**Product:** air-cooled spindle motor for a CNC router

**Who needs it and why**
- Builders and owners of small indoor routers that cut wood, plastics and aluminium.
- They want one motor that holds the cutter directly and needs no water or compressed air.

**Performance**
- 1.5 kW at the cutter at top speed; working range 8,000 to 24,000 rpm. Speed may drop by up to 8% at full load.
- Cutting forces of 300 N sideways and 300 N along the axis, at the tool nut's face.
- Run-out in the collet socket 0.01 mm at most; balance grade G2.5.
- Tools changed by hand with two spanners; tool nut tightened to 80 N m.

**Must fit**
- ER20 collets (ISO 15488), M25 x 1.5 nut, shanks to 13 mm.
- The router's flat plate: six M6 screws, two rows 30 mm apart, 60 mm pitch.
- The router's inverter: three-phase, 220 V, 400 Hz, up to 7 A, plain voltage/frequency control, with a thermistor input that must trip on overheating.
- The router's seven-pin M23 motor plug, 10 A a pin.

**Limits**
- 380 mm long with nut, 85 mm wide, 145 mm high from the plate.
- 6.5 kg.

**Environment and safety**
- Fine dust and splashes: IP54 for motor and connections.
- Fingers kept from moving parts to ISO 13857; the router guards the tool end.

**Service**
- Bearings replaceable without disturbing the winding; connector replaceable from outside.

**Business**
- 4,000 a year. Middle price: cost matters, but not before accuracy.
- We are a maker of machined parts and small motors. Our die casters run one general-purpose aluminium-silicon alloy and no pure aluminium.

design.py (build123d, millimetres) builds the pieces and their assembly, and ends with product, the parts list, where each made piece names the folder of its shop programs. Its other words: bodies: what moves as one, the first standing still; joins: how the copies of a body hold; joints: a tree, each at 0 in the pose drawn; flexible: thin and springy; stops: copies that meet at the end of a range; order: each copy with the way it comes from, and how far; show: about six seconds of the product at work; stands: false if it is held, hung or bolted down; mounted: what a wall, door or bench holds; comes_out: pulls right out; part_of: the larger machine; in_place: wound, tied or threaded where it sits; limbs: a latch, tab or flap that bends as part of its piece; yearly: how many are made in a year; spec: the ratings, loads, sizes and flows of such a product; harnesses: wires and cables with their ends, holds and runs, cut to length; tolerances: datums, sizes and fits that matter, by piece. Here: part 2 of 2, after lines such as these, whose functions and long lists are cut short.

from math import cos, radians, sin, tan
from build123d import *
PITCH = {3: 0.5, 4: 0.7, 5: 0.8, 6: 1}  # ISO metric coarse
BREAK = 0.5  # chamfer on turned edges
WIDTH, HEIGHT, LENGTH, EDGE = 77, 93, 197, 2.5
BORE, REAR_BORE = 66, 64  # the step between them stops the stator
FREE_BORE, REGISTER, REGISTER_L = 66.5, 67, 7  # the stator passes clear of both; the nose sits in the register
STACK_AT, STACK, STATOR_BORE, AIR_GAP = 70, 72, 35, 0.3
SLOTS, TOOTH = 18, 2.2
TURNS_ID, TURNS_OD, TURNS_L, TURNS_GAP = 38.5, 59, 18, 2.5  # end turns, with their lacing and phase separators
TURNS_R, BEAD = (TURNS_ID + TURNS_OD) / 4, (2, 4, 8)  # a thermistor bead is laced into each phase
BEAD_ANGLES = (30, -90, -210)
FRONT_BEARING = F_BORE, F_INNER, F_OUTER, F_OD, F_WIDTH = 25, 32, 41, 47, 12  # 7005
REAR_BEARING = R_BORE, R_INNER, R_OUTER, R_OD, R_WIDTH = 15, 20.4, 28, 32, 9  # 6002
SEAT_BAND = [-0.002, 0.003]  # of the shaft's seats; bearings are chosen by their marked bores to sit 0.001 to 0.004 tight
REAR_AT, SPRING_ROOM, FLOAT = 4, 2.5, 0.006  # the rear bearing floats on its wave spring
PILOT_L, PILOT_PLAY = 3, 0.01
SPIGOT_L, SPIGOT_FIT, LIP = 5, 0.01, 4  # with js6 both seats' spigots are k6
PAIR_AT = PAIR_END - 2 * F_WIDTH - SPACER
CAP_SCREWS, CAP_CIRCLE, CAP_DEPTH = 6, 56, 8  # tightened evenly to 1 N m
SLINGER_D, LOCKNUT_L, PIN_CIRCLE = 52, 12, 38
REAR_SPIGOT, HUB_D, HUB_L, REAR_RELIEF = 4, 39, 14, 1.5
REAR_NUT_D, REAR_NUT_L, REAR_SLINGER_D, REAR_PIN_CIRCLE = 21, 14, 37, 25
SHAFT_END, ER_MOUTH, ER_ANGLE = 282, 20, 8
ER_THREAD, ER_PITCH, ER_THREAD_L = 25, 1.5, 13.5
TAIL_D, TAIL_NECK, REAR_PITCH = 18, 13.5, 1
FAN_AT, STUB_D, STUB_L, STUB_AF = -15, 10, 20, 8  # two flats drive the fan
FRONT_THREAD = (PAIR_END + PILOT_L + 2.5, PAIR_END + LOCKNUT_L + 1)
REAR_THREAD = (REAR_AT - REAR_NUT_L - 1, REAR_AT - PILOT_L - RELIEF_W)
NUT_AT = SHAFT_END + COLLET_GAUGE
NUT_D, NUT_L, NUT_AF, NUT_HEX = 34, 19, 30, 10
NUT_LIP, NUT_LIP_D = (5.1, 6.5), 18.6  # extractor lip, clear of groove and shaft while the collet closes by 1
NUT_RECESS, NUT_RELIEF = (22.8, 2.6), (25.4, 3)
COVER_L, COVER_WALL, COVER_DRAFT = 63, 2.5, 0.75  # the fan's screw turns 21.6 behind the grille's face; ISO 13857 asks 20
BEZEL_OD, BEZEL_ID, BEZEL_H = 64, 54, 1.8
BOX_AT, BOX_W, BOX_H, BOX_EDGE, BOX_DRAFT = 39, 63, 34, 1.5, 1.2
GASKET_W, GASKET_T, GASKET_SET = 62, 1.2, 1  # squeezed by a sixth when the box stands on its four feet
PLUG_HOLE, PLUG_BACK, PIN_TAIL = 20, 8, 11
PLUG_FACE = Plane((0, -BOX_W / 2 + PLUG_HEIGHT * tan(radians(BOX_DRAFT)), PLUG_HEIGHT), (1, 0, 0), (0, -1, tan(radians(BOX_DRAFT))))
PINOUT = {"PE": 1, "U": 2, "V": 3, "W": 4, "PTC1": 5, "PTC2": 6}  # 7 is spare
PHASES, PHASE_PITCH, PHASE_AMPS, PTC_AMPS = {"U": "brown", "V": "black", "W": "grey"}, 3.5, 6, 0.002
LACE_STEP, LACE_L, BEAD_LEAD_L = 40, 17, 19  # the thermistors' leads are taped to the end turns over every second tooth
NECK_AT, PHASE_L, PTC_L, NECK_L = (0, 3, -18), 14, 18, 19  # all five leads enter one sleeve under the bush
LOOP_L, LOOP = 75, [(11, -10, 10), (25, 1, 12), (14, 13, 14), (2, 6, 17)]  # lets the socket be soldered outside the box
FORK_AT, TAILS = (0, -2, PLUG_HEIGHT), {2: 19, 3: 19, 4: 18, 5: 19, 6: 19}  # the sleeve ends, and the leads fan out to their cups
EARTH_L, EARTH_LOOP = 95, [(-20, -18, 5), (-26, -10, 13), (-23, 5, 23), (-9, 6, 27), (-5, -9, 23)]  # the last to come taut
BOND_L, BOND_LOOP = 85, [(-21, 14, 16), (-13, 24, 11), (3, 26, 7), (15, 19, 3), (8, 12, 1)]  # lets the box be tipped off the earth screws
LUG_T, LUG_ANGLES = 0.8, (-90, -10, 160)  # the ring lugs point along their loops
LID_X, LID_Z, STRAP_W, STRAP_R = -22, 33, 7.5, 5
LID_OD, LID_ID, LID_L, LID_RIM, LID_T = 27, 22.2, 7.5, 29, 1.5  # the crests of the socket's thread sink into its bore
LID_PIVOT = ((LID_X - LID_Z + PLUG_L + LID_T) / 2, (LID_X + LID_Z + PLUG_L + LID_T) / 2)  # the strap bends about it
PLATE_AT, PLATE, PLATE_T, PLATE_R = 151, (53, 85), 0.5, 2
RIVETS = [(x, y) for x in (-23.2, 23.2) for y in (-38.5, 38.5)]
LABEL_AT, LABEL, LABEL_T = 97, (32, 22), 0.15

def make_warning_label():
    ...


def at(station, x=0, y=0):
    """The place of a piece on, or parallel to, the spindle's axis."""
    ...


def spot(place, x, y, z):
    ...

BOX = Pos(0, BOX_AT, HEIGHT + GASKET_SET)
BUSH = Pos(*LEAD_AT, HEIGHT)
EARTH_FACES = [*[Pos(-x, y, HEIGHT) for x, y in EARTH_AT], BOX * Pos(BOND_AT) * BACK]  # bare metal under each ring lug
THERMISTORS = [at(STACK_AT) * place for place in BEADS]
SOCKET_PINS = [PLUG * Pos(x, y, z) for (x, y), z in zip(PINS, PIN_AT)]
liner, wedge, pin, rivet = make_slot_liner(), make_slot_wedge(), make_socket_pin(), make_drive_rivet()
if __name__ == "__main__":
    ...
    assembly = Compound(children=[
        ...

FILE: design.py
        *[Pos(x, PLATE_AT + y, HEIGHT + PLATE_T) * rivet for x, y in RIVETS],  # Plate rivet
        Pos(0, LABEL_AT, HEIGHT) * make_warning_label(),  # Warning label-1
    ])


def copies(name, count):
    return [f"{name}-{k + 1}" for k in range(count)]


def made(name, material, finish, **more):
    return {name: {"folder": name.lower().replace(" ", "_"), "material": material, "finish": finish, **more}}


def thread(male, d, pitch, start, end):
    return {"male": male, "d": d, "pitch": pitch, "from": [0, 0, start], "to": [0, 0, end]}


def put(names, way, travel):
    return {"put": [names] if isinstance(names, str) else names, "from": way, "travel": travel}


def on_turns(angle, off):
    """A point so far behind the rear end turns."""
    return spot(at(TURNS_END) * Rot(0, 0, angle), TURNS_R, 0, -off)


def in_box(points):
    return [spot(BOX, *point) for point in points]


def lace(angle):
    """Glass tape, varnished with the winding."""
    return {"by": "tape", "on": "Winding-1", "at": on_turns(angle, 0.6), "along": [sin(radians(angle)), 0, cos(radians(angle))]}


def bead_lead(k, side):
    """One of the two leads that a thermistor comes with."""
    return {"on": f"Thermistor-{k + 1}", "by": "lead", "at": spot(THERMISTORS[k], 0, side, 0), "out": REAR}


def ring_lug(k):
    """Crimped on, and clamped to bare metal by a toothed washer and a screw of its own."""
    lug = EARTH_FACES[k] * Rot(0, 0, LUG_ANGLES[k])
    return {"on": f"Earth screw-{k + 1}", "by": "ring M4", "at": list(lug.position), "out": list(lug.x_axis.direction), "row": list(lug.z_axis.direction)}


def solder_cup(pin):
    return {"on": f"Socket pin-{pin}", "by": "solder", "at": spot(SOCKET_PINS[pin - 1], 0, 0, -PIN_TAIL), "out": list(-PLUG_FACE.z_dir), "amps": 10}


def stator_leads():
    """The phase leads are welded to the coil ends; each joint is sleeved and laced into the end turns, like the star point."""
    return {
        "name": "Stator leads", "after": "Thermistor-3",
        "ends": {"winding": {"on": "Winding-1", "by": "weld", "at": on_turns(90, -1), "out": REAR, "row": [1, 0, 0], "pitch": PHASE_PITCH},
                 "bead1": bead_lead(0, 1), "bead3": bead_lead(2, -1), **{f"pin{pin}": solder_cup(pin) for pin in TAILS}},
        "holds": {"lace1": lace(BEAD_ANGLES[0] + LACE_STEP), "lace3": lace(BEAD_ANGLES[2] - LACE_STEP),
                  "neck": {"at": spot(BUSH, *NECK_AT), "along": [0, -2, 3]},
                  "bush": {"by": "Lead bush-1", "at": list(BUSH.position), "along": UP, "after": "Lead bush-1"},
                  "fork": {"at": spot(BOX, *FORK_AT), "along": REAR}},
        "runs": [["winding", PHASE_L, "neck"], *[[f"bead{k}", BEAD_LEAD_L, f"lace{k}", PTC_L, "neck"] for k in (1, 3)],
                 {"via": ["neck", NECK_L, "bush", LOOP_L, *in_box(LOOP), "fork"], "cover": "white sleeve"},  # silicone-coated glass braid
                 *[["fork", length, f"pin{pin}"] for pin, length in TAILS.items()]],
        "wires": [*[[net, f"winding.{k}", f"pin{PINOUT[net]}.1", f"{POWER_WIRE} {PHASES[net]}", PHASE_AMPS] for k, net in enumerate(PHASES, 1)],
                  *[[net, lead, f"pin{PINOUT[net]}.1", f"{PTC_WIRE} blue", PTC_AMPS] for net, lead in (("PTC1", "bead1.1"), ("PTC2", "bead3.2"))]]}


def thermistor_link(k):
    """From one bead of the triplet round the end turns to the next."""
    first, second = f"bead{k + 1}", f"bead{k + 2}"
    return {
        "name": f"Thermistor link {k + 1}", "after": "Thermistor-3",
        "ends": {first: bead_lead(k, -1), second: bead_lead(k + 1, 1)},
        "holds": {f"lace{n}": lace(BEAD_ANGLES[k] - n * LACE_STEP) for n in (1, 2)},
        "runs": [[first, BEAD_LEAD_L, "lace1", LACE_L, "lace2", BEAD_LEAD_L, second]],
        "wires": [[f"PTC link {k + 1}", f"{first}.2", f"{second}.1", f"{PTC_WIRE} yellow", PTC_AMPS]]}


def earth_lead(name, after, length, loop, **ends):
    first, second = ends
    return {"name": name, "after": after, "ends": ends, "runs": [[first, length, *in_box(loop), second]],
            "wires": [["PE", f"{first}.1", f"{second}.1", f"{POWER_WIRE} green-yellow"]]}


FRONT, REAR, UP, DOWN = [0, 1, 0], [0, -1, 0], [0, 0, 1], [0, 0, -1]
AXIS, TURNS_END = [0, 0, HEIGHT / 2], STACK_AT - TURNS_GAP - TURNS_L
PAIR_NAME = "angular contact ball bearing 7005 C 2RZ P4, 25 x 47 x 12, matched back to back"
REAR_NAME = "deep groove ball bearing 6002 2RZ C3 P5, 15 x 32 x 9, high-speed grease"
SOCKET_NAME = "7-pin M23 panel socket with square flange, 500 V 10 A, solder cups, leading earth pin bonded to the shell"
POWER_WIRE, PTC_WIRE = "1 mm2 PTFE 600 V", "AWG26 PTFE 600 V"
LINERS, WEDGES = copies("Slot liner", SLOTS), copies("Slot wedge", SLOTS)

product = {
    "name": "Air-cooled router spindle motor, 1.5 kW, ER20",
    "yearly": 4000,
    "part_of": "CNC router",
    "stands": False,
    "mounted": ["Housing-1"],
    "pieces": {
        **made("Housing", "aluminium 6063-T6", "aluminium"),
        **made("Stator core", "electrical steel M270-35A", "steel"),
        **made("Slot liner", "aramid paper", "#e8dfc0 plastic"),
        **made("Slot wedge", "aramid paper", "#e8dfc0 plastic"),
        **made("Winding", "copper winding", "copper"),
        **made("Shaft", "case-hardening steel 20MnCr5", "steel", threads=[
            thread(True, R_BORE, REAR_PITCH, *REAR_THREAD), thread(True, F_BORE, ER_PITCH, *FRONT_THREAD),
            thread(True, ER_THREAD, ER_PITCH, SHAFT_END - ER_THREAD_L, SHAFT_END)]),
        **made("Rotor core", "electrical steel M270-35A", "steel"),
        **made("Rotor cage", "aluminium A380", "aluminium"),  # it holds its rating in this alloy; 99.7% aluminium would halve the slip
        **made("Front bearing seat", "steel C45", "nickel"),
        **made("Inner spacer", "bearing steel 100Cr6", "steel"),
        **made("Outer spacer", "bearing steel 100Cr6", "steel"),
        **made("Bearing cap", "aluminium 6061-T6", "aluminium"),
        **made("Front locknut", "alloy steel 42CrMo4", "blackened steel", threads=[thread(False, F_BORE, ER_PITCH, PILOT_L + BREAK, LOCKNUT_L)]),
        **made("Rear bearing seat", "steel C45", "blackened steel"),
        **made("Rear locknut", "alloy steel 42CrMo4", "blackened steel", threads=[thread(False, R_BORE, REAR_PITCH, -REAR_NUT_L, -PILOT_L - BREAK)]),
        **made("Fan", "PA6-GF30", "#2f6b3c plastic"),
        **made("Fan bush", "aluminium 6061-T6", "aluminium"),
        **made("Fan cover", "PA6-GF30", "#55575c plastic"),
        **made("Box gasket", "rubber NBR", "black rubber"),
        **made("Terminal box", "aluminium A380", "#5c5f68 paint"),
        **made("Dust cap", "TPE", "black plastic"),
        **made("Rating plate", "aluminium 5052-H32", "aluminium"),
        **made("Warning label", "polyester film", "#f2c62e plastic"),
        "Thermistor": {"bought": "PTC thermistor 130 C, 2.5 V, one bead of a triplet to DIN 44082", "finish": "black plastic", "material": "PBT-GF30", "grams": 0.5},
        "Front bearing inner ring": {"bought": PAIR_NAME, "finish": "steel", "material": "bearing steel 100Cr6", "grams": 28},
        "Front bearing outer ring": {"bought": PAIR_NAME, "finish": "steel", "material": "bearing steel 100Cr6", "grams": 47},
        "Rear bearing inner ring": {"bought": REAR_NAME, "finish": "steel", "material": "bearing steel 100Cr6", "grams": 10},
        "Rear bearing outer ring": {"bought": REAR_NAME, "finish": "steel", "material": "bearing steel 100Cr6", "grams": 21},
        "Bearing O-ring": {"bought": "ORING 31.5x1.5", "material": "rubber FKM"},
        "Wave spring": {"bought": "wave spring washer for a 32 bearing, free height 4.2, 90 N", "finish": "blackened steel", "material": "spring steel", "grams": 1, "flexible": True},
        "Collet": {"bought": "ER20 collet 6 mm, ISO 15488", "finish": "steel", "material": "spring steel", "grams": 45},
        "Collet nut": {"bought": "ER20 hexagon collet nut M25 x 1.5, ISO 15488, hardened and balanced", "finish": "blackened steel", "material": "alloy steel 42CrMo4", "grams": 59,
                       "threads": [thread(False, ER_THREAD, ER_PITCH, -NUT_L, -NUT_LIP[1] - NUT_RELIEF[1])]},
        "Bearing cap screw, thread lock": {"bought": "ISO4762 M4x12"},
        "Front seat screw, thread lock": {"bought": "ISO4762 M5x16"},
        "Rear seat screw, thread lock": {"bought": "ISO4762 M5x16"},
        "Stator screw, thread lock": {"bought": "dog-point set screw ISO 4028, M5 x 12", "finish": "blackened steel", "material": "bolt steel 23MnB4", "grams": 1.3,
                                      "threads": [thread(True, 5, PITCH[5], 3.2, 12)]},
        "Fan washer": {"bought": "large washer ISO 7093, 5.3 x 15 x 1.2", "finish": "zinc steel", "material": "mild steel S235", "grams": 1.5},
        "Fan screw, thread lock": {"bought": "ISO4762 M5x12"},
        "Cover screw, thread lock": {"bought": "ISO4762 M4x45", "finish": "zinc steel"},
        "Box screw, thread lock": {"bought": "ISO4762 M4x40", "finish": "zinc steel"},
        "Socket screw, thread lock": {"bought": "ISO7045 M3x8", "finish": "zinc steel"},
        "Earth screw": {"bought": "ISO7045 M4x8"},
        "Earth lock washer": {"bought": "toothed lock washer DIN 6797, 4.3 x 8 x 0.5", "finish": "zinc steel", "material": "spring steel", "grams": 0.2},
        "Lead bush": {"bought": "silicone cable grommet for a 14 hole, 4.5 bore", "finish": "black rubber", "material": "silicone", "grams": 3},  # a long sleeve with a flange and a barb
        "Cup sleeve": {"bought": "heat-shrink sleeve 3.2/1.6, 8 long, 175 C", "finish": "black plastic", "material": "PVDF", "grams": 0.03, "flexible": True},
        "Socket shell": {"bought": SOCKET_NAME, "finish": "chrome", "material": "zinc", "grams": 25},
        "Socket insert": {"bought": SOCKET_NAME, "finish": "black plastic", "material": "PBT-GF30 V0", "grams": 4},
        "Socket pin": {"bought": SOCKET_NAME, "finish": "gold", "material": "brass C360", "grams": 0.5},
        "Plate rivet": {"bought": "round-head drive rivet 2 x 5, knurled", "finish": "copper", "material": "copper", "grams": 0.3},
    },
    "bodies": {
        "frame": ["Housing-1"],
        "rotor": ["Shaft-1", "Rotor core-1", "Rotor cage-1", *copies("Front bearing inner ring", 2), "Inner spacer-1", "Front locknut-1",
                  "Rear bearing inner ring-1", "Rear locknut-1", "Fan-1", "Fan bush-1", "Fan washer-1", "Fan screw, thread lock-1"],
        "nut": ["Collet nut-1", "Collet-1"],  # the collet travels with the nut, but stops turning once it seats
    },
    "joins": [
        ["Stator core-1", "Housing-1", "press"],  # shrunk in
        *[[name, "Stator core-1", "glue"] for name in LINERS],  # varnish
        *[[wedge, liner, "glue"] for wedge, liner in zip(WEDGES, LINERS)],
        *[["Winding-1", name, "glue"] for name in LINERS],
        *[[name, "Winding-1", "glue"] for name in copies("Thermistor", 3)],
        ["Rotor cage-1", "Rotor core-1", "overmould"],
        ["Fan-1", "Fan bush-1", "overmould"],
        ["Rotor core-1", "Shaft-1", "press"],  # shrunk on
        *[[name, "Shaft-1", "press"] for name in copies("Front bearing inner ring", 2) + ["Rear bearing inner ring-1"]],
        ["Collet-1", "Collet nut-1", "snap"],
        ["Socket insert-1", "Socket shell-1", "press"],
        *[[name, "Socket insert-1", "press"] for name in copies("Socket pin", 7)],
        *[[sleeve, pin, "press"] for sleeve, pin in zip(copies("Cup sleeve", 7), copies("Socket pin", 7))],  # shrunk on
        ["Lead bush-1", "Housing-1", "snap"],
        *[[name, "Shaft-1", "glue"] for name in ("Front locknut-1", "Rear locknut-1")],  # thread lock
        *[[name, "Housing-1", "press"] for name in copies("Plate rivet", 4)],
        ["Warning label-1", "Housing-1", "glue"],
    ],
    "joints": [
        {"name": "spindle", "type": "hinge", "on": "frame", "moves": "rotor", "at": AXIS, "axis": FRONT},
        {"name": "collet nut", "type": "screw", "on": "rotor", "moves": "nut", "at": AXIS, "axis": FRONT, "pitch": ER_PITCH, "range": [0, 2160], "comes_out": True},
    ],
    "limbs": [{"name": "dust cap", "of": "Dust cap-1", "box": [[LID_X - 3, -16, LID_PIVOT[1]], [LID_X + LID_L + 1, 16, 2 * LID_Z]],
               "at": spot(BOX * PLUG_FACE.location, LID_PIVOT[0], 0, LID_PIVOT[1]), "axis": list(PLUG_FACE.y_dir), "range": [0, 90]}],  # the strap bends along all its length
    "stops": [{"joint": "collet nut", "at": 0, "between": ["Collet-1", "Shaft-1"]}],
    # Fuse and overload trip are the inverter's; the screened motor cable and its plug are the router's
    "harnesses": [
        stator_leads(), thermistor_link(0), thermistor_link(1),
        earth_lead("Earth lead", "Box gasket-1", EARTH_L, EARTH_LOOP, housing=ring_lug(0), pin1=solder_cup(PINOUT["PE"])),
        earth_lead("Box bond", "Terminal box-1", BOND_L, BOND_LOOP, box=ring_lug(2), housing=ring_lug(1)),
    ],
    "order": [
        {"put": ["Housing-1"]},
        put("Stator screw, thread lock-1", UP, 20),  # half a turn slack; it is run down and locked once the housing has cooled
        {"group": "stator", "steps": [
            {"put": ["Stator core-1"]},
            put(LINERS, FRONT, 90),
            put(WEDGES, FRONT, 90),
            {"put": ["Winding-1"], "in_place": "wound"},  # its coils are wound aside and drawn into the slots with the wedges
            put(copies("Thermistor", 3), REAR, 12)]},
        put("@stator", FRONT, 160),  # into the hot housing; it turns freely until its keyway takes the screw's dog
        put("Lead bush-1", UP, 20),  # over the leads, which are fed up from the open rear bore and drawn clear of the shaft's room
        {"group": "rotor", "steps": [
            {"put": ["Shaft-1"]},
            {"group": "cage", "steps": [{"put": ["Rotor core-1"]}, put("Rotor cage-1", FRONT, 105)]},  # cast in the raw stack, whose bore is then ground
            put("@cage", REAR, 205),  # shrunk on; then its outside is ground between the shaft's centres, and the rotor is balanced
            put("Bearing cap-1", FRONT, 105),
            put(["Front bearing inner ring-1", "Front bearing outer ring-1"], FRONT, 95),
            put(["Inner spacer-1", "Outer spacer-1"], FRONT, 85),  # a fitter's sleeve over the outer rings centres the outer spacer
            put(["Front bearing inner ring-2", "Front bearing outer ring-2"], FRONT, 70),
            put("Front bearing seat-1", FRONT, 100),
            put(copies("Bearing cap screw, thread lock", CAP_SCREWS), REAR, 20),
            put("Front locknut-1", FRONT, 55),
            put(["Rear bearing inner ring-1", "Rear bearing outer ring-1"], REAR, 50)]},
        put("@rotor", FRONT, 240),
        put(copies("Front seat screw, thread lock", 4), FRONT, 30),
        {"group": "rear seat", "steps": [{"put": ["Rear bearing seat-1"]}, put("Wave spring-1", FRONT, 15), put("Bearing O-ring-1", FRONT, 10)]},
        put("@rear seat", REAR, 55),
        put(copies("Rear seat screw, thread lock", 4), REAR, 20),
        put("Rear locknut-1", REAR, 45),  # the spindle is now run, and trimmed to G2.5 in the holes of both locknuts
        {"group": "fan", "steps": [{"put": ["Fan bush-1"]}, put("Fan-1", REAR, 25)]},
        put("@fan", REAR, 25),
        put("Fan washer-1", REAR, 10),
        put("Fan screw, thread lock-1", REAR, 20),
        put("Fan cover-1", REAR, 50),
        put(copies("Cover screw, thread lock", 2), REAR, 80),
        put("Box gasket-1", UP, 15),
        {"group": "box", "steps": [{"put": ["Terminal box-1"]}, put("Earth lock washer-3", DOWN, 35), put("Earth screw-3", DOWN, 35)]},
        *[put(copies(name, 2), UP, 15) for name in ("Earth lock washer", "Earth screw")],  # the box lies tipped toward the nose, on its bond
        put("@box", UP, 20),  # the six free ends hang out of the socket's hole
        put(copies("Box screw, thread lock", 4), UP, 50),
        put("Dust cap-1", list(PLUG_FACE.z_dir), 15),  # its gasket goes over the leads
        {"group": "socket", "steps": [
            {"put": ["Socket shell-1", "Socket insert-1", *copies("Socket pin", 7)]},
            put(copies("Cup sleeve", 7), list(-PLUG_FACE.z_dir), 10)]},  # threaded on the leads first, and shrunk after soldering
        put("@socket", list(PLUG_FACE.z_dir), 45),  # soldered outside the box, the middle pin first; the slack goes in ahead of it
        put(copies("Socket screw, thread lock", 4), list(PLUG_FACE.z_dir), 12),
        put("Rating plate-1", UP, 10),
        put(copies("Plate rivet", 4), UP, 10),
        put("Warning label-1", UP, 10),
        {"group": "nut", "steps": [{"put": ["Collet nut-1"]}, put("Collet-1", REAR, 25)]},  # tilted past the lip
        put("@nut", FRONT, 30),
    ],
    "show": [
        {"move": {"dust cap": 90, "collet nut": 1080}, "seconds": 1.2},
        {"move": {"dust cap": 0, "collet nut": 0}, "seconds": 1.2},
        {"move": {"spindle": 2880}, "seconds": 4, "steady": True},
    ],
    "tolerances": {
        "Shaft": {"features": [{"at": [F_BORE / 2, 0, PAIR_AT + F_WIDTH], "size": SEAT_BAND, "ra": 0.4},
                               {"at": [R_BORE / 2, 0, REAR_AT + R_WIDTH / 2], "size": SEAT_BAND, "ra": 0.4},
                               {"at": [STUB_D / 2, 0, FAN_AT - STUB_L / 2], "size": "h7"}]},
        "Front bearing seat": {"features": [{"at": [F_OD / 2, 0, F_WIDTH], "size": "H6", "ra": 0.8},
                                            {"at": [(REGISTER + SPIGOT_FIT) / 2, 0, -SPIGOT_L / 2], "size": "js6"}]},
        "Rear bearing seat": {"features": [*[{"at": [(R_OD + FLOAT) / 2, 0, z], "size": [-0.004, 0.004], "ra": 0.4}
                                             for z in (REAR_AT + 2, REAR_AT + R_WIDTH - 2)],
                                           {"at": [(REAR_BORE + SPIGOT_FIT) / 2, 0, REAR_SPIGOT / 2], "size": "js6"}]},
        "Front locknut": {"features": [{"at": [(F_BORE + PILOT_PLAY) / 2, 0, PILOT_L / 2], "size": "js6"}]},
        "Rear locknut": {"features": [{"at": [(R_BORE + PILOT_PLAY) / 2, 0, -PILOT_L / 2], "size": "js6"}]},
        "Housing": {"features": [{"at": [d / 2, 0, z], "size": "H6"}
                                 for d, z in ((REGISTER, LENGTH - SPIGOT_L / 2), (BORE, STACK_AT + STACK / 2), (REAR_BORE, REAR_SPIGOT / 2))]},
    },
    "spec": {
        "volts": 220, "watts": 1500, "rpm": 24000, "use": "CNC router, indoor",  # watts at the shaft; it draws 6 A, and slips 4.5 to 5% at full load
        "grams": 5870,
        "ip": 54,  # motor and terminal box; the fan's room is IP20
        "size": [WIDTH, NUT_AT + COVER_L + BEZEL_H, HEIGHT + GASKET_SET + BOX_H],
        "mates": [["Shaft-1", "ER20 chuck"], ["Collet nut-1", "ER20 nut"], ["Collet-1", "ER20 collet"], ["Housing-1", "M6"],
                  ["Shaft-1", "shaft seat 7005"], ["Front bearing seat-1", "housing seat 7005"],
                  ["Shaft-1", "shaft seat 6002"], ["Rear bearing seat-1", "housing seat 6002"]],
        "loads": [{"on": "Collet nut-1", "newtons": 300, "way": [1, 0, 0], "at": [0, NUT_AT, HEIGHT / 2]},
                  {"on": "Collet nut-1", "newtons": 300, "way": REAR, "at": [0, NUT_AT, HEIGHT / 2]},
                  {"joint": "spindle", "newton_metres": 0.6}, {"joint": "collet nut", "newton_metres": 80}],
        "flows": [{"of": "air", "bar": 0.02, "in": [0, 4 - COVER_L, HEIGHT / 2 + 21], "out": [29, LENGTH - 3, HEIGHT / 2 + 32], "bore": 6}],  # through any one slot of the grille
    },
}
